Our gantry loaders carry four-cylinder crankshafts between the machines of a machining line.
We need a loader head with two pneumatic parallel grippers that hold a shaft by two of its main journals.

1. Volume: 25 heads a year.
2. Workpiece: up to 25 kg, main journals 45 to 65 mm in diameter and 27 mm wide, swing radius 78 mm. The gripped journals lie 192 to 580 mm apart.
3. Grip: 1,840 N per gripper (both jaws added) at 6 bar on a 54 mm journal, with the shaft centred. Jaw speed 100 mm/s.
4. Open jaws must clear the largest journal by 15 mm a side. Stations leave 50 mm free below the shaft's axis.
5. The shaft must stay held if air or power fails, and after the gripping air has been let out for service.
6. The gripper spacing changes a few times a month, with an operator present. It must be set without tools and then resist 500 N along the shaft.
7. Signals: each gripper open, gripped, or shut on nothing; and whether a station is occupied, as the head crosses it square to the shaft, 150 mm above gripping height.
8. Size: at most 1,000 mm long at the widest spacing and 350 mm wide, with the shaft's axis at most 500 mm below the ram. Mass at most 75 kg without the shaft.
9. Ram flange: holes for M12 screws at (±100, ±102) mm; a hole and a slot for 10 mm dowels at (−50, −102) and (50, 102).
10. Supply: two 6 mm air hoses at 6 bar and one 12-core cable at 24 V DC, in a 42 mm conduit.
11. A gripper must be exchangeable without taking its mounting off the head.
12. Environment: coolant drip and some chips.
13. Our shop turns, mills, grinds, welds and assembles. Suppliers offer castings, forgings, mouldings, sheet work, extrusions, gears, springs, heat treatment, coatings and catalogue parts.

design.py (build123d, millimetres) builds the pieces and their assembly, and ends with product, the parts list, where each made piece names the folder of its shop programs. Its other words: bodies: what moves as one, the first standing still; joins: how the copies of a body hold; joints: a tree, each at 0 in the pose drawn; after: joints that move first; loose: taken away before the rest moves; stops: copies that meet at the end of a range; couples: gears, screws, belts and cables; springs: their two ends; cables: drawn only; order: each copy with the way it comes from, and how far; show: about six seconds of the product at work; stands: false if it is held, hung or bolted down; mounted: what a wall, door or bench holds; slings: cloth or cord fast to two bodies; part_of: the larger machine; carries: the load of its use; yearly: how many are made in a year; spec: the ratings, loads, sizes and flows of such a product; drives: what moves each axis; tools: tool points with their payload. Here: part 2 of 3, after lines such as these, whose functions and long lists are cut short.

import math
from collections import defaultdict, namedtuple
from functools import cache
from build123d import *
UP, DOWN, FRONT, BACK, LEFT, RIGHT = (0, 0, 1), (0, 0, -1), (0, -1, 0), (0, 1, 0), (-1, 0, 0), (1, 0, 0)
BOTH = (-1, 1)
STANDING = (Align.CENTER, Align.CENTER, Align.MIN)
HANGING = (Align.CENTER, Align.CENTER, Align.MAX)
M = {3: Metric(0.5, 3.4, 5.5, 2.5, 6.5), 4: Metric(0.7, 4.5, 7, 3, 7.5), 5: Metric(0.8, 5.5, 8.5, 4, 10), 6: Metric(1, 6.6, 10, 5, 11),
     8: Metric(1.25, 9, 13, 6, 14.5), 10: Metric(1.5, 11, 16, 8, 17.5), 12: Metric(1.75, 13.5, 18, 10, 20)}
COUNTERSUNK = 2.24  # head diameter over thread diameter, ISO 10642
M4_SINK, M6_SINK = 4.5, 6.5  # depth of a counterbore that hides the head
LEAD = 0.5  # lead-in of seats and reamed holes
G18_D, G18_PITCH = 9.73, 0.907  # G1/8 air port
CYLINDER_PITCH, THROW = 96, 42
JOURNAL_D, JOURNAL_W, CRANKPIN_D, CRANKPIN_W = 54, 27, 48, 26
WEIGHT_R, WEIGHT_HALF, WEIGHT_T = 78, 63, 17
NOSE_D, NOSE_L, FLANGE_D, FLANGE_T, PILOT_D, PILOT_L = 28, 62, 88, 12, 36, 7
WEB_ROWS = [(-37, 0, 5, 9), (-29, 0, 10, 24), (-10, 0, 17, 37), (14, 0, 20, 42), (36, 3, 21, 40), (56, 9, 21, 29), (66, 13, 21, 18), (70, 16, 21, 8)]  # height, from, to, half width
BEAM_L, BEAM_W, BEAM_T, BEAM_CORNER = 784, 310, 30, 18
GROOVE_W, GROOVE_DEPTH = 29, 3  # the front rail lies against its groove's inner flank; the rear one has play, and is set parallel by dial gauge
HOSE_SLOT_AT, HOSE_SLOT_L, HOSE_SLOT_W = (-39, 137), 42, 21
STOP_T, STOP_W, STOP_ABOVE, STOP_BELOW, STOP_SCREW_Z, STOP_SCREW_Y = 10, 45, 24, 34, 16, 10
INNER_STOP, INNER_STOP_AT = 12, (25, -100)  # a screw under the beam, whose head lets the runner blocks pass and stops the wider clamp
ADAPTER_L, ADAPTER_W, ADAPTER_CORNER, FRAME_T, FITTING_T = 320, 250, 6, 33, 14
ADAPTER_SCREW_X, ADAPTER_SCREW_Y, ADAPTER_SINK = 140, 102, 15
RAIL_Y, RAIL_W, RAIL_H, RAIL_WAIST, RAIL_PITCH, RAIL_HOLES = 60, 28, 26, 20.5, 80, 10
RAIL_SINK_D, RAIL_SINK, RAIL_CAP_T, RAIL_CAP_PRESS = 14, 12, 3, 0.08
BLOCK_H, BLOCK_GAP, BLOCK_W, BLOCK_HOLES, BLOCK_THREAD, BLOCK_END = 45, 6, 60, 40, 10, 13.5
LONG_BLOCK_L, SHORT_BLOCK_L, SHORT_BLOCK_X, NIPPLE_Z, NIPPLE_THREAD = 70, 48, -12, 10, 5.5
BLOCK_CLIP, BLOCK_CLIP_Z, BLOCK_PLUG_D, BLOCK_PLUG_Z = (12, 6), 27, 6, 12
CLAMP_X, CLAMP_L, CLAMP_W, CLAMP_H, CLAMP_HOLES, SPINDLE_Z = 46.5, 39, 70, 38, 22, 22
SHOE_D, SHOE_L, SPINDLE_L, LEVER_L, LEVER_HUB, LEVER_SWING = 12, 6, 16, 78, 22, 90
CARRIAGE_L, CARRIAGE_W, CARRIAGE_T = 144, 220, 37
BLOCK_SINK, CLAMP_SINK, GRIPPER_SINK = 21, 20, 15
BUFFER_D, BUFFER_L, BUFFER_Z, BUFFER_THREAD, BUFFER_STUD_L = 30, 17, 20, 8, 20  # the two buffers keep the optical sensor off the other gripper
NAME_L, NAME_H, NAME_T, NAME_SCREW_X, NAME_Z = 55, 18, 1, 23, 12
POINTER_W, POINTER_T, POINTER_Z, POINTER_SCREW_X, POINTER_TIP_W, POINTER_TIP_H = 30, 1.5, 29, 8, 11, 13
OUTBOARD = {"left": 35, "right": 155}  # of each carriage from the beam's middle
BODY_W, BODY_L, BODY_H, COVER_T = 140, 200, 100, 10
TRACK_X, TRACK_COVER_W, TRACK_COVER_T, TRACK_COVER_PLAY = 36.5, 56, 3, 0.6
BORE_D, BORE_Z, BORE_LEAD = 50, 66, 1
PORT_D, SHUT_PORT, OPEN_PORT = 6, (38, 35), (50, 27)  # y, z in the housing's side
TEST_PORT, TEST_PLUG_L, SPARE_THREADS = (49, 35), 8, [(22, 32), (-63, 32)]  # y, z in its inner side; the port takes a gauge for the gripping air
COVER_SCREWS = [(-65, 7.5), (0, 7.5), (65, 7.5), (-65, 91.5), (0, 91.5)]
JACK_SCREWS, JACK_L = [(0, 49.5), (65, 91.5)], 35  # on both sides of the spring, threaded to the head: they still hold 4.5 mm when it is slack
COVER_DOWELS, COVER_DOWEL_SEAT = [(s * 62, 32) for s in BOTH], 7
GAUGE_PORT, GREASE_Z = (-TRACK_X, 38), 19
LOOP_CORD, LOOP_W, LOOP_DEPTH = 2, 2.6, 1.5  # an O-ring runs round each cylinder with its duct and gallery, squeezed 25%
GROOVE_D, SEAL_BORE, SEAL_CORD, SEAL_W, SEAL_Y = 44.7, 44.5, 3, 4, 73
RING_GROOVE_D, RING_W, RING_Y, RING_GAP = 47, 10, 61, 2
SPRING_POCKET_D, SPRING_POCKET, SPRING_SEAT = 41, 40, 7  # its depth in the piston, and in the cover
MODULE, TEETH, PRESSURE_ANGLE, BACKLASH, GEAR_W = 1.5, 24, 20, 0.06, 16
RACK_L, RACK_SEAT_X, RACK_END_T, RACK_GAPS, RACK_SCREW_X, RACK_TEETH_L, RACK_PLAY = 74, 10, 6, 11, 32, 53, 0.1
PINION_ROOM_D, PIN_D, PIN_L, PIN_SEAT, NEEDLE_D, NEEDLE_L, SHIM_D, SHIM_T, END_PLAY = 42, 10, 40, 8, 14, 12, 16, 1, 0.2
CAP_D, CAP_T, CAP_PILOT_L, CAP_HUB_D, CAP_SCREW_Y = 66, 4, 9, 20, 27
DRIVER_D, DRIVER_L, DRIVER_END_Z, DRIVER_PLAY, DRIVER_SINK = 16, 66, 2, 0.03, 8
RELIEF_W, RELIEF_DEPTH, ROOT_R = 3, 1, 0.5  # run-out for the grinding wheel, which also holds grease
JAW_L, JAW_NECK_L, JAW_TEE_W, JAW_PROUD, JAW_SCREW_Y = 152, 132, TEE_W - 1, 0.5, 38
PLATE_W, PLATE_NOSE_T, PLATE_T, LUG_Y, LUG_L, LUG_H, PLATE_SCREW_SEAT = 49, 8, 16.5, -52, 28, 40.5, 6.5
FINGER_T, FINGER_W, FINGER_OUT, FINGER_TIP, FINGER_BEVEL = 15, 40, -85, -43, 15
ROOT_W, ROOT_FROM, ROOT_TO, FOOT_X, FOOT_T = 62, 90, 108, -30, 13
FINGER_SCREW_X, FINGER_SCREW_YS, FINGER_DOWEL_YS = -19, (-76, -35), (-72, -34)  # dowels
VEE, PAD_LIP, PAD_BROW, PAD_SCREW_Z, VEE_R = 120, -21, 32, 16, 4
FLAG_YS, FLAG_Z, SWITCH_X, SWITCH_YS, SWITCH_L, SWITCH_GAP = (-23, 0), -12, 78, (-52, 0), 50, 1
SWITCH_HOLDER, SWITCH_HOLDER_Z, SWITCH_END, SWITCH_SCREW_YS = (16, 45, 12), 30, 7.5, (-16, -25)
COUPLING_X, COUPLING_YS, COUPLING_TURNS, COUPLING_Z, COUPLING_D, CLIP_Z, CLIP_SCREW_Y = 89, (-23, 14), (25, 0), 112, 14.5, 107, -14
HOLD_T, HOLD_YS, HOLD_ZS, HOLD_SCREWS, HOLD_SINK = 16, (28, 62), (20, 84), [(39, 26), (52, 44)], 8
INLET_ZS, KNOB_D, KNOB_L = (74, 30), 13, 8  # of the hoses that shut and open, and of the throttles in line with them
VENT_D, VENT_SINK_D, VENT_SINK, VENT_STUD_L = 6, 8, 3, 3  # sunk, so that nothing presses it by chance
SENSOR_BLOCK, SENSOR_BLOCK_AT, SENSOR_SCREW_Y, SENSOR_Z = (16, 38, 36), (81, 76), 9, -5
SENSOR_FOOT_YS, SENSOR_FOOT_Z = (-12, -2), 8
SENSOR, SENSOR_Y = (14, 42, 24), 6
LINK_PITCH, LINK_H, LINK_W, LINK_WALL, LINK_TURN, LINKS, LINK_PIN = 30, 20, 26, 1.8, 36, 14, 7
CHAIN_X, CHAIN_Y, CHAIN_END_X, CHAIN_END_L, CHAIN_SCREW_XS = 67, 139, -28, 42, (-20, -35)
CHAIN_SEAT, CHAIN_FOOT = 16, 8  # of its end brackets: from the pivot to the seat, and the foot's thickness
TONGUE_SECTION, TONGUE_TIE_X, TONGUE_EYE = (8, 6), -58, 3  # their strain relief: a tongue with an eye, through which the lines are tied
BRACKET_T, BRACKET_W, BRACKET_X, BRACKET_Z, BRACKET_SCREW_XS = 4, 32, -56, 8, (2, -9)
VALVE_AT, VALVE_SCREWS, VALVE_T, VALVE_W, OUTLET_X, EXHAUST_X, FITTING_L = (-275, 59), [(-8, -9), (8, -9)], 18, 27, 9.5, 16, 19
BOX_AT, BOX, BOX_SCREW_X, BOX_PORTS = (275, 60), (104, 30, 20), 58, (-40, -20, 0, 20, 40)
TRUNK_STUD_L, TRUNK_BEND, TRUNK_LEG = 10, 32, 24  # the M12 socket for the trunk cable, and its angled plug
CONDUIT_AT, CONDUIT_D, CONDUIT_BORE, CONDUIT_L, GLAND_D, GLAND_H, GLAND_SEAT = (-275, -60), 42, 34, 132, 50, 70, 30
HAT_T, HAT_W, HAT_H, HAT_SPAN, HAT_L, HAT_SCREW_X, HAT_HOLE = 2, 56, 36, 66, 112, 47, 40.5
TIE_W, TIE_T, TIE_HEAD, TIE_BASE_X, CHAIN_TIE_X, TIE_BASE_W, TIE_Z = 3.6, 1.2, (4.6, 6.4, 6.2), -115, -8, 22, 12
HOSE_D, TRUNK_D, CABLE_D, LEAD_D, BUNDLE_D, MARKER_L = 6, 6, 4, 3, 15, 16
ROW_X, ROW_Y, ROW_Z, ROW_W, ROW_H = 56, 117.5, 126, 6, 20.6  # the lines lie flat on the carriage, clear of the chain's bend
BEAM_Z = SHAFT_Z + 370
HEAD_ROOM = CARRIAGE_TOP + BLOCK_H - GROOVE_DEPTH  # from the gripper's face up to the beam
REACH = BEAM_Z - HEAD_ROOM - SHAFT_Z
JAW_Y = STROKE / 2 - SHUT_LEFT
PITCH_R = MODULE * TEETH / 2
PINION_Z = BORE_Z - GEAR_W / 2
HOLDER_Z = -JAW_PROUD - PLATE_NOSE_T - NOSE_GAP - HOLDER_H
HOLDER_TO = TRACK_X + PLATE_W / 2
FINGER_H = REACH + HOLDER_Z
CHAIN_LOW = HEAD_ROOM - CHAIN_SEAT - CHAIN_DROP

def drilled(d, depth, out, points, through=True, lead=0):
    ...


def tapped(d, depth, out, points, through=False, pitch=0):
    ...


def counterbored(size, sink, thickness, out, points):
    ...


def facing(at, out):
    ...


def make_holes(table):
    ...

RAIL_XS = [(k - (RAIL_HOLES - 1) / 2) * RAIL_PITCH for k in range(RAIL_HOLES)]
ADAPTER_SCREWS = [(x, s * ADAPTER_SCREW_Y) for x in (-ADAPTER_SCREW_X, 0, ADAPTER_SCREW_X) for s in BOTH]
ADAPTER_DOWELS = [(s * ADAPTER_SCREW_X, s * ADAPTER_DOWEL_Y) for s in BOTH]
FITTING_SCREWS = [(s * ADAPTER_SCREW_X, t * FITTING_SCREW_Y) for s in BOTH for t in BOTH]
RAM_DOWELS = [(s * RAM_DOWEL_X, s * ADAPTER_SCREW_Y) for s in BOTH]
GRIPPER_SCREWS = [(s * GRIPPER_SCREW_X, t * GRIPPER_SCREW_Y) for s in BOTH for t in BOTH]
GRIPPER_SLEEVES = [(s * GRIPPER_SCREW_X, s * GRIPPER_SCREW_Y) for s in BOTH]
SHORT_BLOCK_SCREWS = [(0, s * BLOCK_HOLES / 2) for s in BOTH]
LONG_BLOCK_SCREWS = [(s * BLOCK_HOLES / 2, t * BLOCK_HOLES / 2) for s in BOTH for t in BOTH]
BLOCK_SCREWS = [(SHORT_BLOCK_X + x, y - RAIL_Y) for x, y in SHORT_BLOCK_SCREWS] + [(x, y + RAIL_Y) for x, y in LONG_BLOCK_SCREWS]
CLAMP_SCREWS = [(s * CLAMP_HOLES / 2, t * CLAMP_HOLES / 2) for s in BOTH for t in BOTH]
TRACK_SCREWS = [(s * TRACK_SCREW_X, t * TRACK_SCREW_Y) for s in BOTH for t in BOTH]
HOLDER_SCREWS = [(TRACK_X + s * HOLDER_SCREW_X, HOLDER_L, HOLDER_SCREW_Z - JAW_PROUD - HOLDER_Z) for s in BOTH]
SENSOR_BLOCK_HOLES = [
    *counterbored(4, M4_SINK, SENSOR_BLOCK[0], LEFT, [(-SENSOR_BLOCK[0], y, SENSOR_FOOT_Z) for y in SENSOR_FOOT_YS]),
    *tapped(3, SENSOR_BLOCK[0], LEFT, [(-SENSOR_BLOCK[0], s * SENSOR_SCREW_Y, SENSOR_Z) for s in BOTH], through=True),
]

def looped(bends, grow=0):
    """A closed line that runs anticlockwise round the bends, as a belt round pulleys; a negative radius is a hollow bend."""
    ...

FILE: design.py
@cache
def make_sensor_block():
    with BuildPart() as block:
        Box(*SENSOR_BLOCK, align=(Align.MAX, Align.CENTER, Align.CENTER))
        chamfer(block.edges().filter_by(Axis.X), 2)
        make_holes(SENSOR_BLOCK_HOLES)
    return block.part


# ---------------------------------------------------------------- bought: fasteners, seals, bearings

def hex_socket(z, across, depth):
    with BuildSketch(Plane.XY.offset(z)) as socket:
        RegularPolygon(across / 2, 6, major_radius=False)
    extrude(socket.sketch, -depth, mode=Mode.SUBTRACT)


@cache
def make_screw(kind, d, long):
    with BuildPart() as screw:
        Cylinder(d / 2, long, align=HANGING)
        chamfer(screw.edges().group_by(Axis.Z)[0], min(0.12 * d, 0.6))
        if kind == "Socket screw":
            Cylinder(M[d].head / 2, d, align=STANDING)
            chamfer(screw.edges().group_by(Axis.Z)[-1], 0.09 * d)
            hex_socket(d, M[d].key, 0.55 * d)
        elif kind == "Button screw":
            with BuildSketch(Plane.XZ):
                with BuildLine():
                    Polyline((0.4 * d, 0.55 * d), (0, 0.55 * d), (0, 0), (0.95 * d, 0), (0.95 * d, 0.08 * d))
                    RadiusArc((0.95 * d, 0.08 * d), (0.4 * d, 0.55 * d), -1.1 * d)
                make_face()
            revolve(axis=Axis.Z)
            hex_socket(0.55 * d, 0.62 * d, 0.35 * d)
        elif kind == "Countersunk screw":
            Cone(d / 2, COUNTERSUNK * d / 2, (COUNTERSUNK - 1) * d / 2, align=HANGING)
            hex_socket(0, 0.64 * d, 0.4 * d)
        else:
            hex_socket(0, d / 2, 0.45 * d)
    return screw.part


@cache
def make_nut(d, across, high):
    with BuildPart() as nut:
        with BuildSketch():
            RegularPolygon(across / 2, 6, major_radius=False)
            Circle(d / 2, mode=Mode.SUBTRACT)
        extrude(amount=high)
    return nut.part


@cache
def make_dowel(d, long):
    with BuildPart() as pin:
        Cylinder(d / 2, long, align=STANDING)
        chamfer(pin.edges().filter_by(GeomType.CIRCLE), 0.1 * d)
    return pin.part


@cache
def make_hardened_pin():
    with BuildPart() as pin:
        with Locations((0, 0, 2)):
            Cylinder(PIN_D / 2, PIN_L - 2, align=STANDING)
        fillet(pin.edges().sort_by(Axis.Z)[-1], 0.08 * PIN_D)
        Cone(PIN_D / 2 - 2 * math.tan(math.radians(15)), PIN_D / 2, 2, align=STANDING)
    return pin.part


@cache
def make_ring(outer, inner, high, edge=0):
    with BuildPart() as ring:
        Cylinder(outer / 2, high)
        if edge:
            chamfer(ring.edges().filter_by(GeomType.CIRCLE), edge)
        Hole(inner / 2)
    return ring.part


@cache
def make_guide_ring():
    with BuildPart() as ring:
        Cylinder((BORE_D - 0.05) / 2, RING_W - 0.2)
        Hole(RING_GROOVE_D / 2)
        Box(BORE_D, RING_GAP, RING_W, align=(Align.MIN, Align.CENTER, Align.CENTER), mode=Mode.SUBTRACT)
    return ring.part


@cache
def make_shim_ring():
    with BuildPart() as ring:
        with BuildSketch():
            Circle(SHIM_D / 2)
            Circle(PIN_D / 2 + 0.03, mode=Mode.SUBTRACT)
        extrude(amount=SHIM_T)
    return ring.part


@cache
def make_o_ring(bore, cord):
    with BuildPart() as ring:
        Torus((bore + cord) / 2, cord / 2)
    return ring.part


def make_cover_seal(bends):
    """A round O-ring, as it lies in its groove."""
    path = looped(bends)
    with BuildPart() as ring:
        with BuildSketch(Plane(path @ 0, z_dir=path % 0)):
            Circle(LOOP_CORD / 2)
        sweep(path=path)
    return ring.part


@cache
def make_needle_cup():
    with BuildPart() as cup:
        Cylinder(NEEDLE_D / 2, NEEDLE_L)
        fillet(cup.edges().filter_by(GeomType.CIRCLE), 0.4)
        Cylinder(NEEDLE_D / 2 - 0.5, NEEDLE_L - 1, mode=Mode.SUBTRACT)
        Hole(PIN_D / 2 + 0.3)
    return cup.part


@cache
def make_needles():
    with BuildPart() as needles:
        Cylinder(PIN_D / 2 + 1.1, NEEDLE_L - 1.2)
        Hole(PIN_D / 2 + 0.45)
        with PolarLocations(PIN_D / 2 + 0.75, 18):
            Cylinder(0.74, NEEDLE_L - 2.2)
    return needles.part


@cache
def make_buffer():
    with BuildPart() as buffer:
        Cylinder(BUFFER_D / 2, BUFFER_L, align=STANDING)
        fillet(buffer.edges().group_by(Axis.Z)[-1], 1.5)
        Cylinder(BUFFER_THREAD / 2, BUFFER_STUD_L, align=HANGING)
    return buffer.part


# ---------------------------------------------------------------- bought: linear guide

def rail_section(play):
    """Hangs from z = 0."""
    w, n, h = RAIL_W / 2 + play, RAIL_WAIST / 2 + play, RAIL_H
    half = [(w, 0), (w, -0.45 * h), (n, -0.58 * h), (n, -0.68 * h), (w, -0.8 * h), (w, -0.95 * h - play), (w - 0.05 * h, -h - play)]
    with BuildSketch(Plane.YZ) as section:
        Polygon(*half[::-1], *[(-y, z) for y, z in half], align=None)
    return section.sketch


@cache
def make_rail():
    with BuildPart() as rail:
        extrude(rail_section(0), BEAM_L / 2, both=True)
        with Locations(*[facing((x, 0, -RAIL_H), DOWN) for x in RAIL_XS]):
            CounterBoreHole(M[8].clear / 2, RAIL_SINK_D / 2, RAIL_SINK)
    return rail.part


@cache
def make_rail_cap():
    with BuildPart() as cap:
        Cylinder((RAIL_SINK_D + RAIL_CAP_PRESS) / 2, RAIL_CAP_T, align=HANGING)
        chamfer(cap.edges().group_by(Axis.Z)[0], LEAD)
    return cap.part


@cache
def make_block(long):
    with BuildPart() as block:
        Box(long, BLOCK_W, BLOCK_H - BLOCK_GAP, align=STANDING)
        chamfer(block.edges().filter_by(Axis.X).group_by(Axis.Z)[0], 1)
        extrude(Pos(0, 0, BLOCK_H) * rail_section(0.04), long, both=True, mode=Mode.SUBTRACT)
        with Locations(*(LONG_BLOCK_SCREWS if long == LONG_BLOCK_L else SHORT_BLOCK_SCREWS)):
            Cylinder(4, BLOCK_THREAD, align=STANDING, mode=Mode.SUBTRACT)
        for out in (FRONT, BACK):  # the wipers' steel clips, and the plugs of the side grease ports
            with BuildSketch(Plane((0, 0, 0), x_dir=UP, z_dir=out).offset(BLOCK_W / 2 - 1)):
                for s in BOTH:
                    with Locations((BLOCK_CLIP_Z, s * (long / 2 + BLOCK_END - 5))):
                        RectangleRounded(*BLOCK_CLIP, 2)
                    with Locations((BLOCK_PLUG_Z, s * (long + BLOCK_END) / 2)):
                        Circle(BLOCK_PLUG_D / 2)
            extrude(amount=0.8)
    return block.part


def nipple_hole(long):
    return tapped(6, NIPPLE_THREAD + 2, LEFT, [(-long / 2 - BLOCK_END, 0, NIPPLE_Z)])


@cache
def make_block_ends(long):
    """The ball returns with their wipers."""
    with BuildPart() as ends:
        with Locations(*[(s * (long + BLOCK_END) / 2, 0, 2) for s in BOTH]):
            Box(BLOCK_END, BLOCK_W - 2, BLOCK_H - BLOCK_GAP - 2, align=STANDING)
        chamfer(ends.edges().filter_by(Axis.X), 1.5)
        extrude(Pos(0, 0, BLOCK_H) * rail_section(0.1), 2 * long, both=True, mode=Mode.SUBTRACT)
        make_holes(nipple_hole(long))
    return ends.part


@cache
def make_grease_nipple():
    with BuildPart() as nipple:
        with BuildSketch(Plane.XZ):
            Polygon((0, 0), (2.3, 0), (2.3, 5), (3.25, 6.5), (3.25, 7.5), (1.8, 10), (0, 10), align=None)
        revolve(axis=Axis.Z)
        with BuildSketch():
            RegularPolygon(3.5, 6, major_radius=False)
        extrude(amount=3)
        Cylinder(3, NIPPLE_THREAD, align=HANGING)
    return nipple.part


@cache
def make_clamp_body():
    near = RAIL_W / 2 + 0.6
    with BuildPart() as body:
        Box(CLAMP_L, CLAMP_W, CLAMP_H, align=STANDING)
        chamfer(body.edges().filter_by(Axis.X).group_by(Axis.Z)[-1], 2)
        with Locations((0, -near, BLOCK_H - RAIL_H - 0.5)):
            Box(CLAMP_L, near + RAIL_W / 2, CLAMP_H, align=(Align.CENTER, Align.MIN, Align.MIN), mode=Mode.SUBTRACT)
        with Locations(facing((0, 0.5 - RAIL_W / 2, SPINDLE_Z), FRONT)):
            Cylinder(SHOE_D / 2 + 0.05, SHOE_L + 1.2, align=STANDING, mode=Mode.SUBTRACT)
            Cylinder(4, CLAMP_W, align=STANDING, mode=Mode.SUBTRACT)
        with Locations(*CLAMP_SCREWS):
            Cylinder(3, 10, align=STANDING, mode=Mode.SUBTRACT)
    return body.part


@cache
def make_clamp_shoe():
    with BuildPart() as shoe:
        Cylinder(SHOE_D / 2, SHOE_L, align=STANDING)
        chamfer(shoe.edges().group_by(Axis.Z)[0], 0.3)
    return shoe.part


@cache
def make_clamp_lever():
    """Adjustable lever on its M8 spindle; the arm points to +X."""
    with BuildPart() as lever:
        for x, z, wide, thick in [(0, 22, 14, 11), (0.3 * LEVER_L, 27, 12, 9), (0.65 * LEVER_L, 38, 14, 10), (LEVER_L, 43, 15, 9)]:
            with BuildSketch(Plane((x, 0, z), x_dir=BACK, z_dir=RIGHT)):
                Ellipse(wide / 2, thick / 2)
        loft()
        fillet(lever.edges().group_by(Axis.X)[-1], 2.2)
        with Locations((0, 0, 8)):
            Cone(LEVER_HUB / 2, 0.44 * LEVER_HUB, 23, align=STANDING)
        fillet(lever.edges().filter_by(GeomType.CIRCLE).group_by(Axis.Z)[-1], 1.8)
        with Locations((0, 0, 29)):
            Cylinder(5.5, 3, align=STANDING, mode=Mode.SUBTRACT)
            Cylinder(4.5, 1.5, align=STANDING)
        hex_socket(30.5, 4, 3)
        Cylinder(8, 8, align=STANDING)
        Cylinder(4, SPINDLE_L, align=HANGING)
    return lever.part


# ---------------------------------------------------------------- bought: cable chain and ties

def chain_links(outboard):
    """Pivot (x, z below the beam) and heading of each link, and the pivot of the moving end."""
    bend = 180 // LINK_TURN - 1
    upper = round(((outboard + CHAIN_END_X - CHAIN_X) / LINK_PITCH + LINKS - bend) / 2)
    at, links = Vector(CHAIN_X, -CHAIN_SEAT), []
    for k in range(LINKS + 1):
        heading = min(max(k + 1 - upper, 0) * LINK_TURN, 180)
        links.append((at.X, at.Y, heading))
        at += Vector(LINK_PITCH, 0).rotate(Axis.Z, -heading)
    return links


@cache
def chain_link(first):
    eye, inside = LINK_H / 2 - 1, LINK_W / 2 - 2 * LINK_WALL
    with BuildPart() as link:
        with BuildSketch(Plane.XZ.offset(inside)):
            with Locations((LINK_PITCH / 2, 0)):
                SlotCenterToCenter(LINK_PITCH, 2 * eye - 1)
        extrude(amount=LINK_WALL)
        with BuildSketch(Plane.XZ.offset(inside + LINK_WALL)):
            with Locations((LINK_PITCH / 2, 0)):
                Rectangle(LINK_PITCH - 8, LINK_H)
            Circle(eye + 0.4 * first, mode=Mode.SUBTRACT if first else Mode.ADD)
            Circle(LINK_PIN / 2 + 0.6, mode=Mode.SUBTRACT)
            with Locations((LINK_PITCH, 0)):
                Circle(eye + 0.4, mode=Mode.SUBTRACT)
                Circle(LINK_PIN / 2)
            if first:
                Circle(LINK_PIN / 2)
        extrude(amount=LINK_WALL)
        mirror(about=Plane.XZ)
        with Locations(*[(LINK_PITCH / 2, 0, s * (LINK_H - 1.5) / 2) for s in BOTH]):
            Box(14, LINK_W, 1.5)
    return link.part


@cache
def make_chain(outboard):
    with BuildPart() as chain:
        add([Location((x, 0, z), (0, heading, 0)) * chain_link(k == 0) for k, (x, z, heading) in enumerate(chain_links(outboard)[:-1])])
    return chain.part


@cache
def make_chain_end():
    with BuildPart() as end:
        with BuildSketch(Plane.XZ.offset(LINK_W / 2)):
            with Locations((-3, 0)):
                Rectangle(CHAIN_END_L - 3, LINK_H, align=(Align.MAX, Align.CENTER))
            Circle(LINK_H / 2 - 1)
            Circle(LINK_PIN / 2 + 0.05, mode=Mode.SUBTRACT)
        extrude(amount=0.1 - LINK_WALL)
        mirror(about=Plane.XZ)
        with Locations((-CHAIN_END_L, 0, CHAIN_SEAT)):
            Box(CHAIN_END_L - 12, LINK_W, CHAIN_FOOT, align=(Align.MIN, Align.CENTER, Align.MAX))
        with Locations((-CHAIN_END_L, 0, CHAIN_SEAT - CHAIN_FOOT)):
            Box(TIE_W / 2 + TONGUE_EYE - TONGUE_TIE_X - CHAIN_END_L, *TONGUE_SECTION, align=(Align.MAX, Align.CENTER, Align.MIN))
        with Locations((TONGUE_TIE_X, 0, CHAIN_SEAT - CHAIN_FOOT + TONGUE_EYE)):
            Box(TIE_W + 0.4, LINK_W, TIE_T + 0.3, align=STANDING, mode=Mode.SUBTRACT)
        with Locations(*[(x, 0) for x in CHAIN_SCREW_XS]):
            Hole(M[4].clear / 2)
    return end.part


@cache
def make_cable_tie(high, wide):
    """Drawn tight round a bundle of this size."""
    with BuildPart() as tie:
        with BuildSketch():
            for grow, mode in ((2 * TIE_T, Mode.ADD), (0, Mode.SUBTRACT)):
                if high > wide:
                    SlotOverall(high + grow, wide + grow, mode=mode)
                else:
                    Circle((wide + grow) / 2, mode=mode)
        extrude(amount=TIE_W / 2, both=True)
        with Locations((high / 2 + 2.5, 0)):
            Box(*TIE_HEAD)
    return tie.part


@cache
def make_relief_tie():
    """Drawn tight round the bundle and through the eye of the chain's end."""
    bends = [(0, 0, BUNDLE_D / 2), *[(CHAIN_FOOT - CHAIN_SEAT - TONGUE_EYE + ROOT_R, -s * TONGUE_SECTION[0] / 2, ROOT_R) for s in BOTH]]
    strap = Face(looped(bends, TIE_T), [looped(bends)])
    with BuildPart() as tie:
        extrude(strap, TIE_W / 2, both=True)
        with Locations((BUNDLE_D / 2 + 2.5, 0)):
            Box(*TIE_HEAD)
    return tie.part


@cache
def make_tie_base():
    floor = TIE_Z - BUNDLE_D / 2 - TIE_T
    with BuildPart() as base:
        with BuildSketch():
            RectangleRounded(TIE_BASE_W, TIE_BASE_W, 2)
        extrude(amount=floor, taper=30)
        Box(10, 4, floor + TIE_T + 1.3, align=STANDING)
        with Locations((0, 0, floor)):
            Box(TIE_W + 0.4, 4, TIE_T + 0.3, align=STANDING, mode=Mode.SUBTRACT)
    return base.part


@cache
def make_marker(d):
    """Clips on, and has a flat plate for a label."""
    with BuildPart() as marker:
        with BuildSketch():
            Circle(d / 2 + 1)
            with Locations((0, d / 2 + 1)):
                RectangleRounded(9, 2, 0.8)
            Circle(d / 2, mode=Mode.SUBTRACT)
            Rectangle(d, 0.6 * d, align=(Align.MAX, Align.CENTER), mode=Mode.SUBTRACT)
        extrude(amount=MARKER_L / 2, both=True)
    return marker.part


# ---------------------------------------------------------------- bought: air

@cache
def make_straight_fitting():
    with BuildPart() as fitting:
        Cylinder(5.9, FITTING_L - 2.5, align=STANDING)
        Cylinder(5, FITTING_L, align=STANDING)
        with BuildSketch():
            RegularPolygon(6.5, 6, major_radius=False)
        extrude(amount=5)
        Cylinder(G18_D / 2, 6, align=HANGING)
        Hole(2.25)
        with Locations((0, 0, FITTING_L)):
            Cylinder(HOSE_D / 2 + 0.1, 17, align=HANGING, mode=Mode.SUBTRACT)
    return fitting.part


@cache
def make_silencer():
    with BuildPart() as silencer:
        with BuildSketch():
            RegularPolygon(6.5, 6, major_radius=False)
        extrude(amount=5)
        Cone(5.5, 4.5, 13, align=STANDING)
        Cylinder(G18_D / 2, 6, align=HANGING)
        Cylinder(2.25, 6, align=HANGING, mode=Mode.SUBTRACT)
    return silencer.part


INLETS = [(HOLD_T / 2, HOLD_YS[1], z) for z in INLET_ZS]
HOLD_SEAL, HOLD_SEAL_SEAT = (7, 1.5), 1.15
NEEDLE_SEATS = tapped(6, 6, FRONT, [(x, HOLD_YS[0], z) for x, _, z in INLETS], through=True, pitch=0.5)
VENT_SEAT = tapped(4, VENT_STUD_L, RIGHT, [(HOLD_T - VENT_SINK, *SHUT_PORT)], through=True, pitch=0.5)
VALVE_PORTS = [(s * OUTLET_X, 1) for s in BOTH] + [(x, -1) for x in (0, -EXHAUST_X, EXHAUST_X)]


@cache
def make_holding_valve():
    """From each inlet the air passes a pilot-operated check and then a one-way throttle, which meters what leaves the cylinders.

    The vent opens the gripping side to the outside, behind its check. y and z are the housing's.
    """
    with BuildPart() as valve:
        with Locations((0, HOLD_YS[0], HOLD_ZS[0])):
            Box(HOLD_T, HOLD_YS[1] - HOLD_YS[0], HOLD_ZS[1] - HOLD_ZS[0], align=Align.MIN)
        chamfer(valve.edges().filter_by(Axis.X), 2)
        for (x, y, z), outlet in zip(INLETS, (SHUT_PORT, OPEN_PORT)):
            with BuildSketch(Plane.YZ.offset(x)):
                SlotCenterPoint((Vector(y - 9, z) + Vector(outlet)) / 2, outlet, 4.5)
            extrude(amount=2, both=True, mode=Mode.SUBTRACT)
            with Locations(facing((x, y, z), BACK)):
                Cylinder(G18_D / 2, 8, align=HANGING, mode=Mode.SUBTRACT)
            with Locations(facing((0, *outlet), LEFT)):
                Cylinder(2.5, x, align=HANGING, mode=Mode.SUBTRACT)
                Cylinder(HOLD_SEAL[0] / 2 + HOLD_SEAL[1], HOLD_SEAL_SEAT, align=HANGING, mode=Mode.SUBTRACT)
        with Locations(facing((HOLD_T, *SHUT_PORT), RIGHT)):
            Cylinder(VENT_SINK_D / 2, VENT_SINK, align=HANGING, mode=Mode.SUBTRACT)
        make_holes(counterbored(4, HOLD_SINK, HOLD_T, RIGHT, [(HOLD_T, y, z) for y, z in HOLD_SCREWS]) + NEEDLE_SEATS + VENT_SEAT)
    return valve.part


@cache
def make_throttle_knob():
    with BuildPart() as knob:
        Cylinder(KNOB_D / 2, KNOB_L, align=STANDING)
        chamfer(knob.edges().group_by(Axis.Z)[-1], 1)
        with Locations((0, 0, KNOB_L)):
            Cylinder(KNOB_D / 4, 1, align=HANGING, mode=Mode.SUBTRACT)
        with PolarLocations(KNOB_D / 2, 8):
            Cylinder(0.8, KNOB_L, align=STANDING, mode=Mode.SUBTRACT)
        Cylinder(3, 5, align=HANGING)
    return knob.part


@cache
def make_vent_button():
    with BuildPart() as button:
        Cylinder(VENT_D / 2, VENT_SINK - 0.5, align=STANDING)
        chamfer(button.edges().group_by(Axis.Z)[-1], LEAD)
        Cylinder(2, VENT_STUD_L, align=HANGING)
    return button.part


@cache
def make_valve_body():
    with BuildPart() as body:
        Box(60, VALVE_W, VALVE_T, align=STANDING)
        fillet(body.edges().filter_by(Axis.X), 1)
        with Locations(*VALVE_SCREWS):
            Hole(1.65)
        with Locations(*[facing((x, s * VALVE_W / 2, VALVE_T / 2), (0, s, 0)) for x, s in VALVE_PORTS]):
            Cylinder(G18_D / 2, 8, align=HANGING, mode=Mode.SUBTRACT)
    return body.part


@cache
def make_valve_coils():
    """Pilot block, coil and plug at each end."""
    with BuildPart() as coils:
        with Locations((30, 0, VALVE_T / 2)):
            Box(38, VALVE_W - 1, VALVE_T - 0.6, align=(Align.MIN, Align.CENTER, Align.CENTER))
        with Locations((55.5, 25.5, VALVE_T / 2)):
            Box(25, 26, VALVE_T - 2)
        with Locations(facing((68, 27.5, VALVE_T / 2), RIGHT), facing((64, 0, VALVE_T / 2), RIGHT)):
            Cylinder(6.3, 8, align=STANDING)
        with Locations(facing((76, 27.5, VALVE_T / 2), RIGHT)):
            Cylinder(CABLE_D / 2 + 0.1, 10, align=HANGING, mode=Mode.SUBTRACT)
        mirror(about=Plane.YZ)
    return coils.part


# ---------------------------------------------------------------- bought: electrics

@cache
def make_switch():
    """Its sensing face lies on z = 0."""
    with BuildPart() as switch:
        Cylinder(4, SWITCH_L, align=STANDING)
        chamfer(switch.edges().filter_by(GeomType.CIRCLE), 0.5)
        with Locations((0, 0, SWITCH_L)):
            Cylinder(1.6, 5, align=HANGING, mode=Mode.SUBTRACT)
    return switch.part


@cache
def make_plug():
    with BuildPart() as plug:
        with BuildSketch(Plane.XZ):
            r = COUPLING_D / 2
            Polygon((0, 0), (0, -30), (1.6, -30), (1.6, -36), (3.5, -36), (4.5, -28), (r - 1, -26), (r, -13), (r, 0), align=None)
        revolve(axis=Axis.Z)
        Cylinder(6, 5, align=STANDING)
    return plug.part


@cache
def make_coupling_nut():
    with BuildPart() as nut:
        with BuildSketch():
            RegularPolygon(COUPLING_D / 2, 12)
            Circle(6, mode=Mode.SUBTRACT)
        extrude(amount=9)
    return nut.part


@cache
def make_socket_head():
    """The angled half of an M12 coupling; its cable leaves toward +Y."""
    with BuildPart() as head:
        Cylinder(COUPLING_D / 2, 12, align=STANDING)
        fillet(head.edges().group_by(Axis.Z)[-1], 2)
        Cylinder(6, 4, align=HANGING)
        with Locations(facing((0, 0, 5), BACK)):
            Cylinder(4, 14, align=STANDING)
            with Locations((0, 0, 6)):
                Cylinder(CABLE_D / 2 + 0.1, 8, align=STANDING, mode=Mode.SUBTRACT)
    return head.part


@cache
def make_plug_clip():
    stand = COUPLING_X - CARRIAGE_L / 2
    with BuildPart() as clip:
        with BuildSketch():
            Circle(COUPLING_D / 2 + 1.5)
            Rectangle(stand, 6, align=(Align.MAX, Align.CENTER))
            with Locations((-stand, 6)):
                Rectangle(3, 11 - CLIP_SCREW_Y, align=(Align.MIN, Align.MAX))
            Circle(COUPLING_D / 2, mode=Mode.SUBTRACT)
            Rectangle(COUPLING_D, COUPLING_D - 3, align=(Align.MIN, Align.CENTER), mode=Mode.SUBTRACT)
        extrude(amount=4.5, both=True)
        make_holes(drilled(M[4].clear, 3, RIGHT, [(3 - stand, CLIP_SCREW_Y, 0)]))
    return clip.part


@cache
def make_optical_sensor():
    """Looks straight down, past the shaft: it scans the station as the gantry crosses over it."""
    with BuildPart() as sensor:
        Box(*SENSOR, align=(Align.MAX, Align.CENTER, Align.CENTER))
        chamfer(sensor.edges().filter_by(Axis.X), 1.5)
        with Locations((-SENSOR[0] / 2, 0, -SENSOR[2] / 2)):
            Box(SENSOR[0] - 4, SENSOR[1] - 8, 1, mode=Mode.SUBTRACT)
        make_holes(drilled(M[3].clear, SENSOR[0], LEFT, [(-SENSOR[0], s * SENSOR_SCREW_Y - SENSOR_Y, 0) for s in BOTH]))
    return sensor.part

@cache
def make_sensor_plug():
    with BuildPart() as plug:
        Cylinder(6, 9, align=STANDING)
        Cone(4.5, 3.5, 14, align=STANDING)
        with Locations((0, 0, 6)):
            Cylinder(CABLE_D / 2 + 0.1, 8, align=STANDING, mode=Mode.SUBTRACT)
    return plug.part


TRUNK_SOCKET = Location(Plane((BOX_PORTS[-1], -BOX[1] / 2, BOX[2] / 2), x_dir=RIGHT, z_dir=FRONT))


@cache
def make_distributor():
    with BuildPart() as box:
        Box(*BOX, align=STANDING)
        fillet(box.edges().filter_by(Axis.Z), 3)
        Box(2 * BOX_SCREW_X + 12, 16, 4, align=STANDING)
        with GridLocations(2 * BOX_SCREW_X, 0, 2, 1):
            Hole(M[4].clear / 2)
        with Locations(*[facing((x, s * BOX[1] / 2, BOX[2] / 2), (0, s, 0)) for s, xs in zip(BOTH, (BOX_PORTS[:-1], BOX_PORTS)) for x in xs]):
            Cylinder(5.5, 10, align=STANDING)  # M8 sockets with their plugs
            Cylinder(CABLE_D / 2 + 0.1, 10, align=STANDING, mode=Mode.SUBTRACT)
        with Locations(TRUNK_SOCKET):  # M12 x 1, A-coded, 12 pins, IEC 61076-2-101
            Cylinder(6, TRUNK_STUD_L, align=STANDING)
            Cylinder(4.2, TRUNK_STUD_L, align=STANDING, mode=Mode.SUBTRACT)
            for r, pins in ((1, 3), (3, 9)):
                with PolarLocations(r, pins):
                    Cylinder(0.3, TRUNK_STUD_L - 3, align=STANDING)
    return box.part


@cache
def make_trunk_plug():
    """Its coupling nut begins at z = 2; the cable leaves toward -X."""
    with BuildPart() as plug:
        with BuildSketch(Plane.XY.offset(2)):
            RegularPolygon(COUPLING_D / 2, 12)
        extrude(amount=12)
        with Locations((0, 0, 14)):
            Cylinder(6.5, TRUNK_BEND - 7, align=STANDING)
        fillet(plug.edges().group_by(Axis.Z)[-1], 1.5)
        Cylinder(6, TRUNK_STUD_L, align=STANDING, mode=Mode.SUBTRACT)
        with Locations(facing((-TRUNK_LEG, 0, TRUNK_BEND), LEFT)):
            Cylinder(5, TRUNK_LEG, align=HANGING)
            Cylinder(TRUNK_D / 2 + 0.1, 10, align=HANGING, mode=Mode.SUBTRACT)
    return plug.part


@cache
def make_conduit_gland():
    """M40 x 1.5"""
    with BuildPart() as gland:
        Cylinder(20, 11, align=HANGING)
        with BuildSketch():
            RegularPolygon(23, 6, major_radius=False)
        extrude(amount=10)
        Cylinder(GLAND_D / 2 - 2.5, GLAND_H, align=STANDING)
        with Locations((0, 0, GLAND_H - 18)):
            Cylinder(GLAND_D / 2, 28)
            with PolarLocations(GLAND_D / 2, 4, 45), Locations((0, 0, -7), (0, 0, 7)):
                Box(3, 14, 7, mode=Mode.SUBTRACT)
        Hole(CONDUIT_BORE / 2)
        with Locations((0, 0, GLAND_H)):
            Cylinder(CONDUIT_D / 2, GLAND_SEAT, align=HANGING, mode=Mode.SUBTRACT)
    return gland.part


@cache
def make_conduit():
    """The end of the gantry's corrugated conduit."""
    ribs = [(r, z + dz) for z in range(0, CONDUIT_L, 4) for r, dz in ((CONDUIT_D / 2, 0), (CONDUIT_D / 2, 2), (CONDUIT_D / 2 - 2, 2.4), (CONDUIT_D / 2 - 2, 3.6))]
    with BuildPart() as conduit:
        with BuildSketch(Plane.XZ):
            Polygon(*ribs, (CONDUIT_BORE / 2 + 1, ribs[-1][1]), (CONDUIT_BORE / 2 + 1, 0), align=None)
        revolve(axis=Axis.Z)
    return conduit.part


# ---------------------------------------------------------------- workpiece

def crank_throw():
    """A crankpin at the top between two webs; the web toward +X carries a counterweight."""
    face = (CYLINDER_PITCH - JOURNAL_W) / 2 - 0.5
    with BuildPart() as web:
        for z, near, far, half in WEB_ROWS:
            with BuildSketch(Plane.XY.offset(z)):
                with Locations((face - 0.3 - (near + far) * 0.49, 0)):
                    RectangleRounded(0.98 * (far - near), 2 * half, 0.42 * (far - near))
        loft()
    with BuildPart() as weight:
        with BuildSketch(Plane.YZ.offset(face - 1)) as plan:
            Polygon((-28, 4), (-WEIGHT_HALF, -28), (-WEIGHT_HALF, -WEIGHT_R), (WEIGHT_HALF, -WEIGHT_R), (WEIGHT_HALF, -28), (28, 4), align=None)
            Circle(WEIGHT_R, mode=Mode.INTERSECT)
            fillet(plan.vertices(), 6)
        extrude(amount=-WEIGHT_T)
        fillet(weight.edges().filter_by(Plane.YZ), 1.5)
    with BuildPart() as throw:
        add(web.part)
        with Locations(facing((face + 0.5, 0, 0), RIGHT)):
            Cylinder(JOURNAL_D / 2 + 4, 6, align=HANGING)
        with Locations(facing((CRANKPIN_W / 2, 0, THROW), RIGHT)):
            Cylinder(CRANKPIN_D / 2 + 2, 4, align=STANDING)
        mirror(about=Plane.YZ)
        add(weight.part)
        with Locations(facing((0, 0, THROW), RIGHT)):
            Cylinder(CRANKPIN_D / 2, CRANKPIN_W)
    return throw.part


@cache
def make_crankshaft():
    throw, end = crank_throw(), 2 * CYLINDER_PITCH + JOURNAL_W / 2
    with BuildPart() as shaft:
        with Locations(*[facing((k * CYLINDER_PITCH, 0, 0), RIGHT) for k in range(-2, 3)]):
            Cylinder(JOURNAL_D / 2, JOURNAL_W)
        add([Location((k * CYLINDER_PITCH, 0, 0), turn) * throw for k, turn in ((-1.5, (0, 180, 0)), (-0.5, (0, 0, 0)), (0.5, (0, 0, 180)), (1.5, (180, 0, 0)))])
        with Locations(facing((-end, 0, 0), LEFT)):
            Cylinder(NOSE_D / 2, NOSE_L, align=STANDING)
        with Locations(facing((end, 0, 0), RIGHT)):
            Cylinder(JOURNAL_D / 2, 3, align=STANDING)
            with Locations((0, 0, 3)):
                Cylinder(FLANGE_D / 2, FLANGE_T, align=STANDING)
                Cylinder(PILOT_D / 2, FLANGE_T + PILOT_L, align=STANDING)
                Cylinder(PILOT_D / 4, FLANGE_T + PILOT_L, align=STANDING, mode=Mode.SUBTRACT)
        ends = shaft.edges().filter_by(GeomType.CIRCLE).group_by(Axis.X)
        chamfer(ends[0] + ends[-1], 1)
    return shaft.part


# ---------------------------------------------------------------- where the pieces go, in the order of assembly

PLACES, BODIES, JOINS = defaultdict(list), defaultdict(list, frame=[]), []
FASTENERS = {"Socket screw": "ISO4762", "Button screw": "ISO7380", "Countersunk screw": "ISO10642", "Set screw": "ISO4026"}
# All screws and the pistons' studs are set with medium threadlocker, the gauge and test plugs with thread sealant
BEAM_FRAME, BEAM_TOP = Pos(0, 0, BEAM_Z), Pos(0, 0, BEAM_Z + BEAM_T)
SIDES = {"left": BEAM_FRAME * Rot(0, 0, 180), "right": BEAM_FRAME}
UNITS = {side: SIDES[side] * Pos(OUTBOARD[side], 0, -HEAD_ROOM) for side in SIDES}  # origin in the middle of the gripper's face
JAWS = {"outer": Rot(0, 0, 0), "inner": Rot(0, 0, 180)}


def point(frame, at=(0, 0, 0)):
    return [round(v, 4) for v in (frame * Pos(*at)).position]


def way(frame, along):
    return [round(v, 4) + 0 for v in (frame * Pos(*along)).position - frame.position]


def put(piece, body, frame, places, comes_from=UP, travel=40):
    """Places copies of a piece, and gives the step in which they are fitted."""
    names = []
    for place in places:
        PLACES[piece].append(frame * place)
        names.append(f"{piece}-{len(PLACES[piece])}")
    BODIES[body] += names
    return {"put": names, "from": way(frame, comes_from), "travel": travel}


def screws(kind, d, long, body, frame, seats, out, travel=0):
    return put(f"{kind} M{d}x{long}", body, frame, [facing(at, out) for at in seats], out, travel or long + 25)


def together(*steps):
    """The parts of one bought unit."""
    return {**steps[0], "put": [name for step in steps for name in step["put"]]}


def built_aside(name, steps, frame, comes_from, travel):
    return [{"group": name, "steps": steps}, {"put": ["@" + name], "from": way(frame, comes_from), "travel": travel}]


def joined(step, other, how):
    JOINS.extend([name, other["put"][0], how] for name in step["put"])
    return step


def copies_on(body, piece):
    return [name for name in BODIES[body] if name.rpartition("-")[0] == piece]


def fit_drive(side, jaw):
    """Piston and base jaw slide in from the ends; the driver pin ties them together."""
    body, frame = f"{side} {jaw} jaw", UNITS[side] * JAWS[jaw] * Pos(TRACK_X, JAW_Y, 0)
    axis = frame * Pos(0, 0, BORE_Z)
    piston = [
        put("Piston", body, axis, [Pos()]),
        put("Rack", body, axis, [Location(Plane((-RACK_SEAT_X, 0, 0), x_dir=BACK, z_dir=LEFT))], LEFT),
        screws("Countersunk screw", 4, 16, body, axis, [(-RACK_SEAT_X - RACK_END_T, s * RACK_SCREW_X, 0) for s in BOTH], LEFT),
        *[put("Guide ring", body, axis, [facing((0, s * RING_Y, 0), BACK)], (0, s, 0)) for s in BOTH],
        put("Piston seal", body, axis, [facing((0, -SEAL_Y, 0), BACK)], FRONT),
    ]
    head = [put("Piston head", body, axis, [Pos()]), put("Piston seal", body, axis, [facing((0, SEAL_Y, 0), BACK)], BACK)]
    return [
        *built_aside(f"{side} {jaw} piston", piston, frame, FRONT, BODY_L),
        put("Base jaw", body, frame, [Pos(0, 0, -JAW_PROUD)], BACK, BODY_L),
        put("Driver pin", body, frame, [Pos(0, 0, BORE_Z + DRIVER_END_Z - DRIVER_L)], DOWN, 80),
        screws("Socket screw", 6, 70, body, frame, [(0, 0, BORE_Z + DRIVER_END_Z - DRIVER_L + DRIVER_SINK)], DOWN),
        *built_aside(f"{side} {jaw} head", head, frame, BACK, 60),
    ]


def fit_pinion(side, housing):
    body, frame, wheel = f"{side} carriage", UNITS[side], f"{side} pinion"
    pinion = put("Pinion", wheel, frame, [Pos(0, 0, PINION_Z) * Rot(0, 0, math.degrees(JAW_Y / PITCH_R))])
    cup = joined(put("Needle bearing cup", wheel, frame, [Pos(0, 0, BORE_Z)]), pinion, "press")
    return [
        joined(put("Pinion pin", body, frame, [Pos(0, 0, PINION_Z - SHIM_T - PIN_SEAT)], UP, 60), housing, "press"),
        put("Shim ring", body, frame, [Pos(0, 0, PINION_Z - SHIM_T)], UP, 60),
        *built_aside(wheel, [pinion, together(cup, put("Needles", wheel, frame, [Pos(0, 0, BORE_Z)]))], frame, UP, 60),
        put("Shim ring", body, frame, [Pos(0, 0, PINION_Z + GEAR_W + END_PLAY)], UP, 60),
        put("Pinion cap", body, frame, [Pos(0, 0, BODY_H)]),
        screws("Countersunk screw", 4, 12, body, frame, [(0, s * CAP_SCREW_Y, BODY_H) for s in BOTH], UP),
    ]


def fit_cover(side, jaw, housing):
    """The cover at the end where this jaw's spring lies, and the cover of its track. The two long screws draw it onto its dowels, and let it off again."""
    body, frame = f"{side} carriage", UNITS[side] * JAWS[jaw]
    face = frame * Pos(0, -BODY_L / 2, 0)
    cover = [
        put("End cover", body, face, [Pos()]),
        *[put(seal, body, face, [Pos(0, -LOOP_DEPTH / 2, 0) * Rot(90, 0, 0)], BACK) for seal in ("Shut seal", "Open seal")],
        put("Gauge plug", body, face, [facing((GAUGE_PORT[0], -COVER_T, GAUGE_PORT[1]), FRONT)], FRONT),
        screws("Set screw", 5, 6, body, face, [(s * TRACK_X, -COVER_T, GREASE_Z) for s in BOTH], FRONT),
    ]
    return [
        joined(put("Dowel 4x12", body, face, [facing((x, COVER_DOWEL_SEAT, z), FRONT) for x, z in COVER_DOWELS], FRONT), housing, "press"),
        put("Closing spring", body, face, [facing((TRACK_X, -SPRING_SEAT, BORE_Z), BACK)], FRONT, 100),
        *built_aside(f"{side} {jaw} cover", cover, face, FRONT, 40),
        screws("Socket screw", 4, JACK_L, body, face, [(x, M4_SINK - COVER_T, z) for x, z in JACK_SCREWS], FRONT),
        screws("Socket screw", 4, 16, body, face, [(x, M4_SINK - COVER_T, z) for x, z in COVER_SCREWS], FRONT),
        put("Track cover", body, frame, [Pos(TRACK_X, 0, 0)], DOWN),
        screws("Countersunk screw", 3, 8, body, frame, [(TRACK_X + x, y, 0) for x, y in TRACK_SCREWS], DOWN),
    ]


def fit_plate(side, jaw):
    body, frame = f"{side} {jaw} jaw", UNITS[side] * JAWS[jaw]
    plate, block = frame * Pos(TRACK_X, JAW_Y, -JAW_PROUD), frame * Pos(0, FINGER_OUT, HOLDER_Z)
    return [
        put("Centring sleeve 14", body, plate, [Pos(0, s * JAW_SCREW_Y, 0) for s in BOTH], DOWN),
        put("Intermediate jaw", body, plate, [Pos()], DOWN),
        screws("Socket screw", 10, 25, body, plate, [(0, s * JAW_SCREW_Y, -PLATE_SCREW_SEAT) for s in BOTH], DOWN, 65),
        put("Centring sleeve 14", body, block, [facing(at, FRONT) for at in HOLDER_SCREWS], FRONT),
    ]


def fit_arm(side, jaw):
    """Holder, finger and pad are the change parts for another shaft."""
    body, frame = f"{side} {jaw} jaw", UNITS[side] * JAWS[jaw]
    block, shaft = frame * Pos(0, FINGER_OUT, HOLDER_Z), frame * Pos(0, 0, -REACH)
    holder = put("Finger holder", body, block, [Pos()])
    finger = [
        put("Finger", body, shaft, [Pos()]),
        put("Pad", body, shaft, [Pos()], BACK),
        screws("Socket screw", 4, 45, body, shaft, [(0, FINGER_OUT + M4_SINK, s * PAD_SCREW_Z) for s in BOTH], FRONT),
    ]
    arm = [
        holder,
        joined(put("Dowel 6x16", body, shaft, [Pos(0, y, FINGER_H - 8) for y in FINGER_DOWEL_YS], DOWN), holder, "press"),
        *built_aside(f"{side} {jaw} finger", finger, frame, DOWN, 30),
        screws("Socket screw", 12, 35, body, shaft, [(FINGER_SCREW_X, y, FINGER_H - FOOT_T) for y in FINGER_SCREW_YS], DOWN),
    ]
    return [
        *built_aside(f"{side} {jaw} arm", arm, frame, FRONT, 100),
        screws("Socket screw", 10, 70, body, block, [(x, 0, z) for x, _, z in HOLDER_SCREWS], FRONT),
    ]


def fit_side_gear(side):
    """Flags, switches and the holding valve, on the gripper's outer side; the test plug on its inner side."""
    body, jaw, frame = f"{side} carriage", f"{side} outer jaw", UNITS[side]
    wall, switch_z, steps = frame * Pos(BODY_W / 2, 0, 0), FLAG_Z + M[4].head / 2 + SWITCH_GAP, []
    for y in FLAG_YS:
        flag = [
            screws("Socket screw", 4, 25, jaw, frame, [(SWITCH_X - 2, y, FLAG_Z)], RIGHT),
            put("Nut M4", jaw, frame, [facing((HOLDER_TO, y, FLAG_Z), RIGHT)], LEFT),
        ]
        steps += built_aside(f"{side} flag {y}", flag, frame, RIGHT, 30)
    valve = [
        together(put("Holding valve", body, wall, [Pos()]), put("Throttle knob", body, wall, [facing(h.at, h.out) for h in NEEDLE_SEATS]),
                 put("Vent button", body, wall, [facing(h.at, h.out) for h in VENT_SEAT])),
        put("Port seal", body, wall, [facing((HOLD_SEAL_SEAT / 2, y, z), RIGHT) for y, z in (SHUT_PORT, OPEN_PORT)], LEFT),
        put("Push-in fitting", body, wall, [facing(at, BACK) for at in INLETS], BACK),
    ]
    return steps + [
        put("Switch holder", body, wall, [Pos(0, y, SWITCH_HOLDER_Z) for y in SWITCH_YS], RIGHT),
        screws("Socket screw", 4, 20, body, wall, [(SWITCH_HOLDER[0] - M4_SINK, y + dy, SWITCH_HOLDER_Z) for y in SWITCH_YS for dy in SWITCH_SCREW_YS], RIGHT),
        put("Proximity switch", body, frame, [Pos(SWITCH_X, y, switch_z) for y in SWITCH_YS], UP, 60),
        put("Switch nut", body, frame, [Pos(SWITCH_X, y, SWITCH_HOLDER_Z + SWITCH_HOLDER[2] / 2) for y in SWITCH_YS]),
        *built_aside(f"{side} holding valve", valve, frame, RIGHT, 30),
        screws("Socket screw", 4, 16, body, wall, [(HOLD_T - HOLD_SINK, y, z) for y, z in HOLD_SCREWS], RIGHT),
        put("Test plug", body, frame, [facing((-BODY_W / 2, *TEST_PORT), LEFT)], LEFT),
    ]


def fit_carriage(side):
    """Blocks and clamp go on their rails first. The long block is screwed against its shoulder, and the rails then align the short one and the clamp."""
    body, frame, end = f"{side} carriage", UNITS[side] * Pos(0, 0, BODY_H), SIDES[side] * Pos(BEAM_L / 2, -RAIL_Y, 0)
    short, long, clamp = [Pos(x, y, CARRIAGE_T) for x, y in ((SHORT_BLOCK_X, -RAIL_Y), (0, RAIL_Y), (CLAMP_X, -RAIL_Y))]
    spindle, slid = clamp * Location(Plane((0, -RAIL_W / 2, SPINDLE_Z), x_dir=RIGHT, z_dir=FRONT)), (RIGHT, BEAM_L / 2 + CARRIAGE_L / 2 - OUTBOARD[side])
    plate = [put("Carriage", body, frame, [Pos()]), put("Buffer", body, frame, [facing((-CARRIAGE_L / 2, 0, BUFFER_Z), LEFT)], LEFT), *fit_couplings(side)]
    return [
        *[together(*[put(f"{size} block{part}", body, frame, [at], *slid) for part in ("", " ends")]) for size, at in (("Short", short), ("Long", long))],
        put("Grease nipple", body, frame, [at * facing(h.at, h.out) for at, length in ((short, SHORT_BLOCK_L), (long, LONG_BLOCK_L)) for h in nipple_hole(length)], LEFT, 20),
        together(put("Clamp body", body, frame, [clamp], *slid), put("Clamp shoe", f"{side} lever", frame, [spindle]),
                 put("Clamp lever", f"{side} lever", frame, [spindle * Pos(0, 0, SHOE_L + SPINDLE_L)])),
        put("End stop", "frame", end, [Pos()], RIGHT),
        screws("Socket screw", 6, 16, "frame", end, [(STOP_T - M6_SINK, s * STOP_SCREW_Y, STOP_SCREW_Z) for s in BOTH], RIGHT),
        *built_aside(f"{side} carriage plate", plate, frame, DOWN, 60),
        screws("Socket screw", 8, 25, body, frame, [(x, y, BLOCK_SINK) for x, y in BLOCK_SCREWS], DOWN, 60),
        screws("Socket screw", 6, 25, body, frame, [(CLAMP_X + x, y - RAIL_Y, CLAMP_SINK) for x, y in CLAMP_SCREWS], DOWN, 60),
    ]


def fit_couplings(side):
    body, frame, steps = f"{side} carriage", UNITS[side] * Pos(0, 0, BODY_H), []
    for y, turn in zip(COUPLING_YS, COUPLING_TURNS):
        at = UNITS[side] * Pos(COUPLING_X, y, 0)
        clip, plug = put("Plug clip", body, at, [Pos(0, 0, CLIP_Z)], RIGHT), put("M12 plug", body, at, [Pos(0, 0, COUPLING_Z)], UP, 50)
        steps += [
            clip,
            screws("Socket screw", 4, 10, body, frame, [(CARRIAGE_L / 2 + 3, y + CLIP_SCREW_Y, CLIP_Z - BODY_H)], RIGHT),
            together(joined(plug, clip, "clamp"), put("M12 nut", body, at, [Pos(0, 0, COUPLING_Z)]), put("M12 socket", body, at, [Pos(0, 0, COUPLING_Z + 9) * Rot(0, 0, turn)])),
        ]
    return steps


SENSOR_FACE = UNITS["left"] * Pos(-BODY_W / 2, *SENSOR_BLOCK_AT)
SENSOR_PLUG = (-SENSOR_BLOCK[0] - SENSOR[0] / 2, SENSOR_Y + 12, SENSOR_Z + SENSOR[2] / 2)


def fit_sensor():
    body, frame = "left carriage", SENSOR_FACE
    return [
        put("Sensor block", body, frame, [Pos()], LEFT),
        screws("Socket screw", 4, 20, body, frame, [(M4_SINK - SENSOR_BLOCK[0], y, SENSOR_FOOT_Z) for y in SENSOR_FOOT_YS], LEFT),
        together(put("Optical sensor", body, frame, [Pos(-SENSOR_BLOCK[0], SENSOR_Y, SENSOR_Z)], LEFT), put("Sensor plug", body, frame, [Pos(*SENSOR_PLUG)])),
        screws("Socket screw", 3, 25, body, frame, [(-SENSOR_BLOCK[0] - SENSOR[0], s * SENSOR_SCREW_Y, SENSOR_Z) for s in BOTH], LEFT),
    ]


def fit_gripper(side):
    """A gripper is built on the bench and lifted onto its sleeves; its screws go in from above, through the beam."""
    body, top = f"{side} carriage", UNITS[side] * Pos(0, 0, BODY_H)
    housing = put("Housing", body, UNITS[side], [Pos()])
    steps = [housing, *[s for jaw in JAWS for s in fit_drive(side, jaw)], *fit_pinion(side, housing), *[s for jaw in JAWS for s in fit_cover(side, jaw, housing)]]
    steps += [s for jaw in JAWS for s in fit_plate(side, jaw)] + fit_side_gear(side) + (fit_sensor() if side == "left" else [])
    steps.append(put("Centring sleeve 12", body, top, [Pos(x, y, 0) for x, y in GRIPPER_SLEEVES]))
    return [
        *built_aside(f"{side} gripper", steps, top, DOWN, 120),
        screws("Socket screw", 8, 35, body, top, [(x, y, CARRIAGE_T - GRIPPER_SINK) for x, y in GRIPPER_SCREWS], UP, 130),
    ]


def fit_rail(side):
    frame = SIDES[side] * Pos(0, -RAIL_Y, GROOVE_DEPTH)
    rail = put("Rail", "frame", frame, [Pos()], DOWN)
    return [
        rail,
        screws("Socket screw", 8, 30, "frame", frame, [(x, 0, RAIL_SINK - RAIL_H) for x in RAIL_XS], DOWN),
        joined(put("Rail cap", "frame", frame, [facing((x, 0, -RAIL_H), DOWN) for x in RAIL_XS], DOWN), rail, "press"),
        screws("Socket screw", INNER_STOP, 16, "frame", SIDES[side], [(*INNER_STOP_AT, 0)], DOWN),
    ]


def fit_front(side):
    """Pointer and name plate face the front on both carriages."""
    body, frame = f"{side} carriage", Pos(*point(UNITS[side])) * Pos(0, -CARRIAGE_W / 2, BODY_H)
    return [
        put("Name plate", body, frame, [Pos(0, 0, NAME_Z) * Rot(90, 0, 0)], FRONT),
        screws("Button screw", 3, 6, body, frame, [(s * NAME_SCREW_X, -NAME_T, NAME_Z) for s in BOTH], FRONT),
        put("Pointer", body, frame, [Pos(0, 0, POINTER_Z)], FRONT, 60),
        screws("Button screw", 4, 10, body, frame, [(s * POINTER_SCREW_X, -POINTER_T, POINTER_Z) for s in BOTH], FRONT),
    ]


def fit_chain(side):
    body, face = f"{side} carriage", UNITS[side] * Pos(BRACKET_X, CARRIAGE_W / 2, BODY_H + BRACKET_Z)
    fixed, moving = SIDES[side] * Pos(CHAIN_X, CHAIN_Y, -CHAIN_SEAT), UNITS[side] * Pos(CHAIN_END_X, CHAIN_Y, CHAIN_LOW)
    seats = [(x, 0, CHAIN_SEAT - CHAIN_FOOT) for x in CHAIN_SCREW_XS]
    steps = [put("Chain end", "frame", fixed, [Pos()], DOWN, 25), screws("Button screw", 4, 16, "frame", fixed, seats, DOWN, 30)]
    shelf = [put("Chain bracket", body, face, [Pos()]), put("Chain end", body, moving, [Pos()], DOWN), screws("Button screw", 4, 12, body, moving, seats, DOWN)]
    return steps + [
        *built_aside(f"{side} chain bracket", shelf, face, BACK, 60),
        screws("Socket screw", 5, 12, body, face, [(x, BRACKET_T, 0) for x in BRACKET_SCREW_XS], BACK),
        {"put": put(f"{side.title()} chain", "frame", SIDES[side], [Pos(0, CHAIN_Y, 0)])["put"], "in_place": "opened"},
    ]


VALVES = {side: SIDES[side] * Pos(*VALVE_AT, BEAM_T) for side in SIDES}


def fit_valve(side):
    frame, ports = VALVES[side], [facing((x, s * VALVE_W / 2, VALVE_T / 2), (0, s, 0)) for x, s in VALVE_PORTS]
    valve = [
        together(put("Valve body", "frame", frame, [Pos()]), put("Valve coils", "frame", frame, [Pos()])),
        put("Push-in fitting", "frame", frame, ports[:2], BACK),
        put("Push-in fitting", "frame", frame, ports[2:3], FRONT),
        put("Silencer", "frame", frame, ports[3:], FRONT),
    ]
    return [*built_aside(f"{side} valve", valve, frame, UP, 40), screws("Socket screw", 3, 25, "frame", frame, [(x, y, VALVE_T) for x, y in VALVE_SCREWS], UP)]


def fit_top(beam):
    frame, foot, box = BEAM_TOP, BEAM_TOP * Pos(*CONDUIT_AT), BEAM_TOP * Pos(*BOX_AT)
    adapter, gland = put("Adapter frame", "frame", frame, [Pos()]), put("Conduit gland", "frame", foot, [Pos(0, 0, HAT_H)])
    bracket = [put("Conduit bracket", "frame", foot, [Pos()]), gland, put("Gland nut", "frame", foot, [Pos(0, 0, HAT_H - HAT_T - 6)], DOWN)]
    return [
        joined(put("Dowel 10x30", "frame", frame, [Pos(x, y, -15) for x, y in ADAPTER_DOWELS]), beam, "press"),
        adapter,
        screws("Socket screw", 10, 35, "frame", frame, [(x, y, FRAME_T - ADAPTER_SINK) for x, y in ADAPTER_SCREWS], UP),
        joined(put("Dowel 10x40", "frame", frame, [Pos(x, y, FRAME_T - 16) for x, y in RAM_DOWELS]), adapter, "press"),
        put("Fitting plate", "frame", frame, [Pos(0, 0, FRAME_T)]),
        screws("Countersunk screw", 6, 25, "frame", frame, [(x, y, FRAME_T + FITTING_T) for x, y in FITTING_SCREWS], UP),
        put("Distributor", "frame", box, [Pos()]),
        screws("Socket screw", 4, 12, "frame", box, [(s * BOX_SCREW_X, 0, 4) for s in BOTH], UP),
        put("Trunk plug", "frame", box, [TRUNK_SOCKET], FRONT, 20),
        *built_aside("conduit bracket", bracket, frame, UP, 40),
        screws("Socket screw", 6, 12, "frame", foot, [(s * HAT_SCREW_X, 0, HAT_T) for s in BOTH], UP),
        joined(put("Conduit", "frame", foot, [Pos(0, 0, HAT_H + GLAND_H - GLAND_SEAT)]), gland, "clamp"),
    ]


# ---------------------------------------------------------------- hoses and cables

def on(body, frame, *stations):
    """Stations (point, direction) of a line, in the frame of what carries it."""
    return [[body, point(frame, at), way(frame, tuple(Vector(along).normalized()))] for at, along in stations]


def backward(line):
    return [[body, at, [-v for v in along]] for body, at, along in reversed(line)]


def bundle(side):
    """Body, frame, middle and direction of the bundle: down through the beam, along the chain, and back to the carriage."""
    links, (x, y) = chain_links(OUTBOARD[side]), HOSE_SLOT_AT
    entry = [((TIE_BASE_X, y, BEAM_T + TIE_Z), RIGHT), ((x - 31, y, BEAM_T + TIE_Z), RIGHT), ((x, y, 16), (0.25, 0, -1)),
             ((CHAIN_TIE_X, y, -TIE_Z), (1, 0, -0.2)), ((CHAIN_X - CHAIN_END_L - 4, CHAIN_Y, -CHAIN_SEAT), RIGHT)]
    run = [("frame", SIDES[side], at, along) for at, along in entry]
    for k, (x0, z0, heading) in enumerate(links[:-1]):
        if links[k + 1][2] > 0 and links[max(k - 1, 0)][2] < 180:
            along = Vector(RIGHT).rotate(Axis.Y, heading)
            run.append(("frame" if heading < 90 else f"{side} carriage", SIDES[side], tuple(Vector(x0, CHAIN_Y, z0) + along * LINK_PITCH / 2), tuple(along)))
    loop = [((CHAIN_END_X - CHAIN_END_L - 4, CHAIN_Y, CHAIN_LOW), LEFT), ((CHAIN_END_X + TONGUE_TIE_X, CHAIN_Y, CHAIN_LOW), LEFT), ((-112, 133, 99), UP),
            ((-86, 126, ROW_Z), RIGHT), ((-72, 125, ROW_Z), RIGHT)]
    return run + [(f"{side} carriage", UNITS[side], at, along) for at, along in loop]
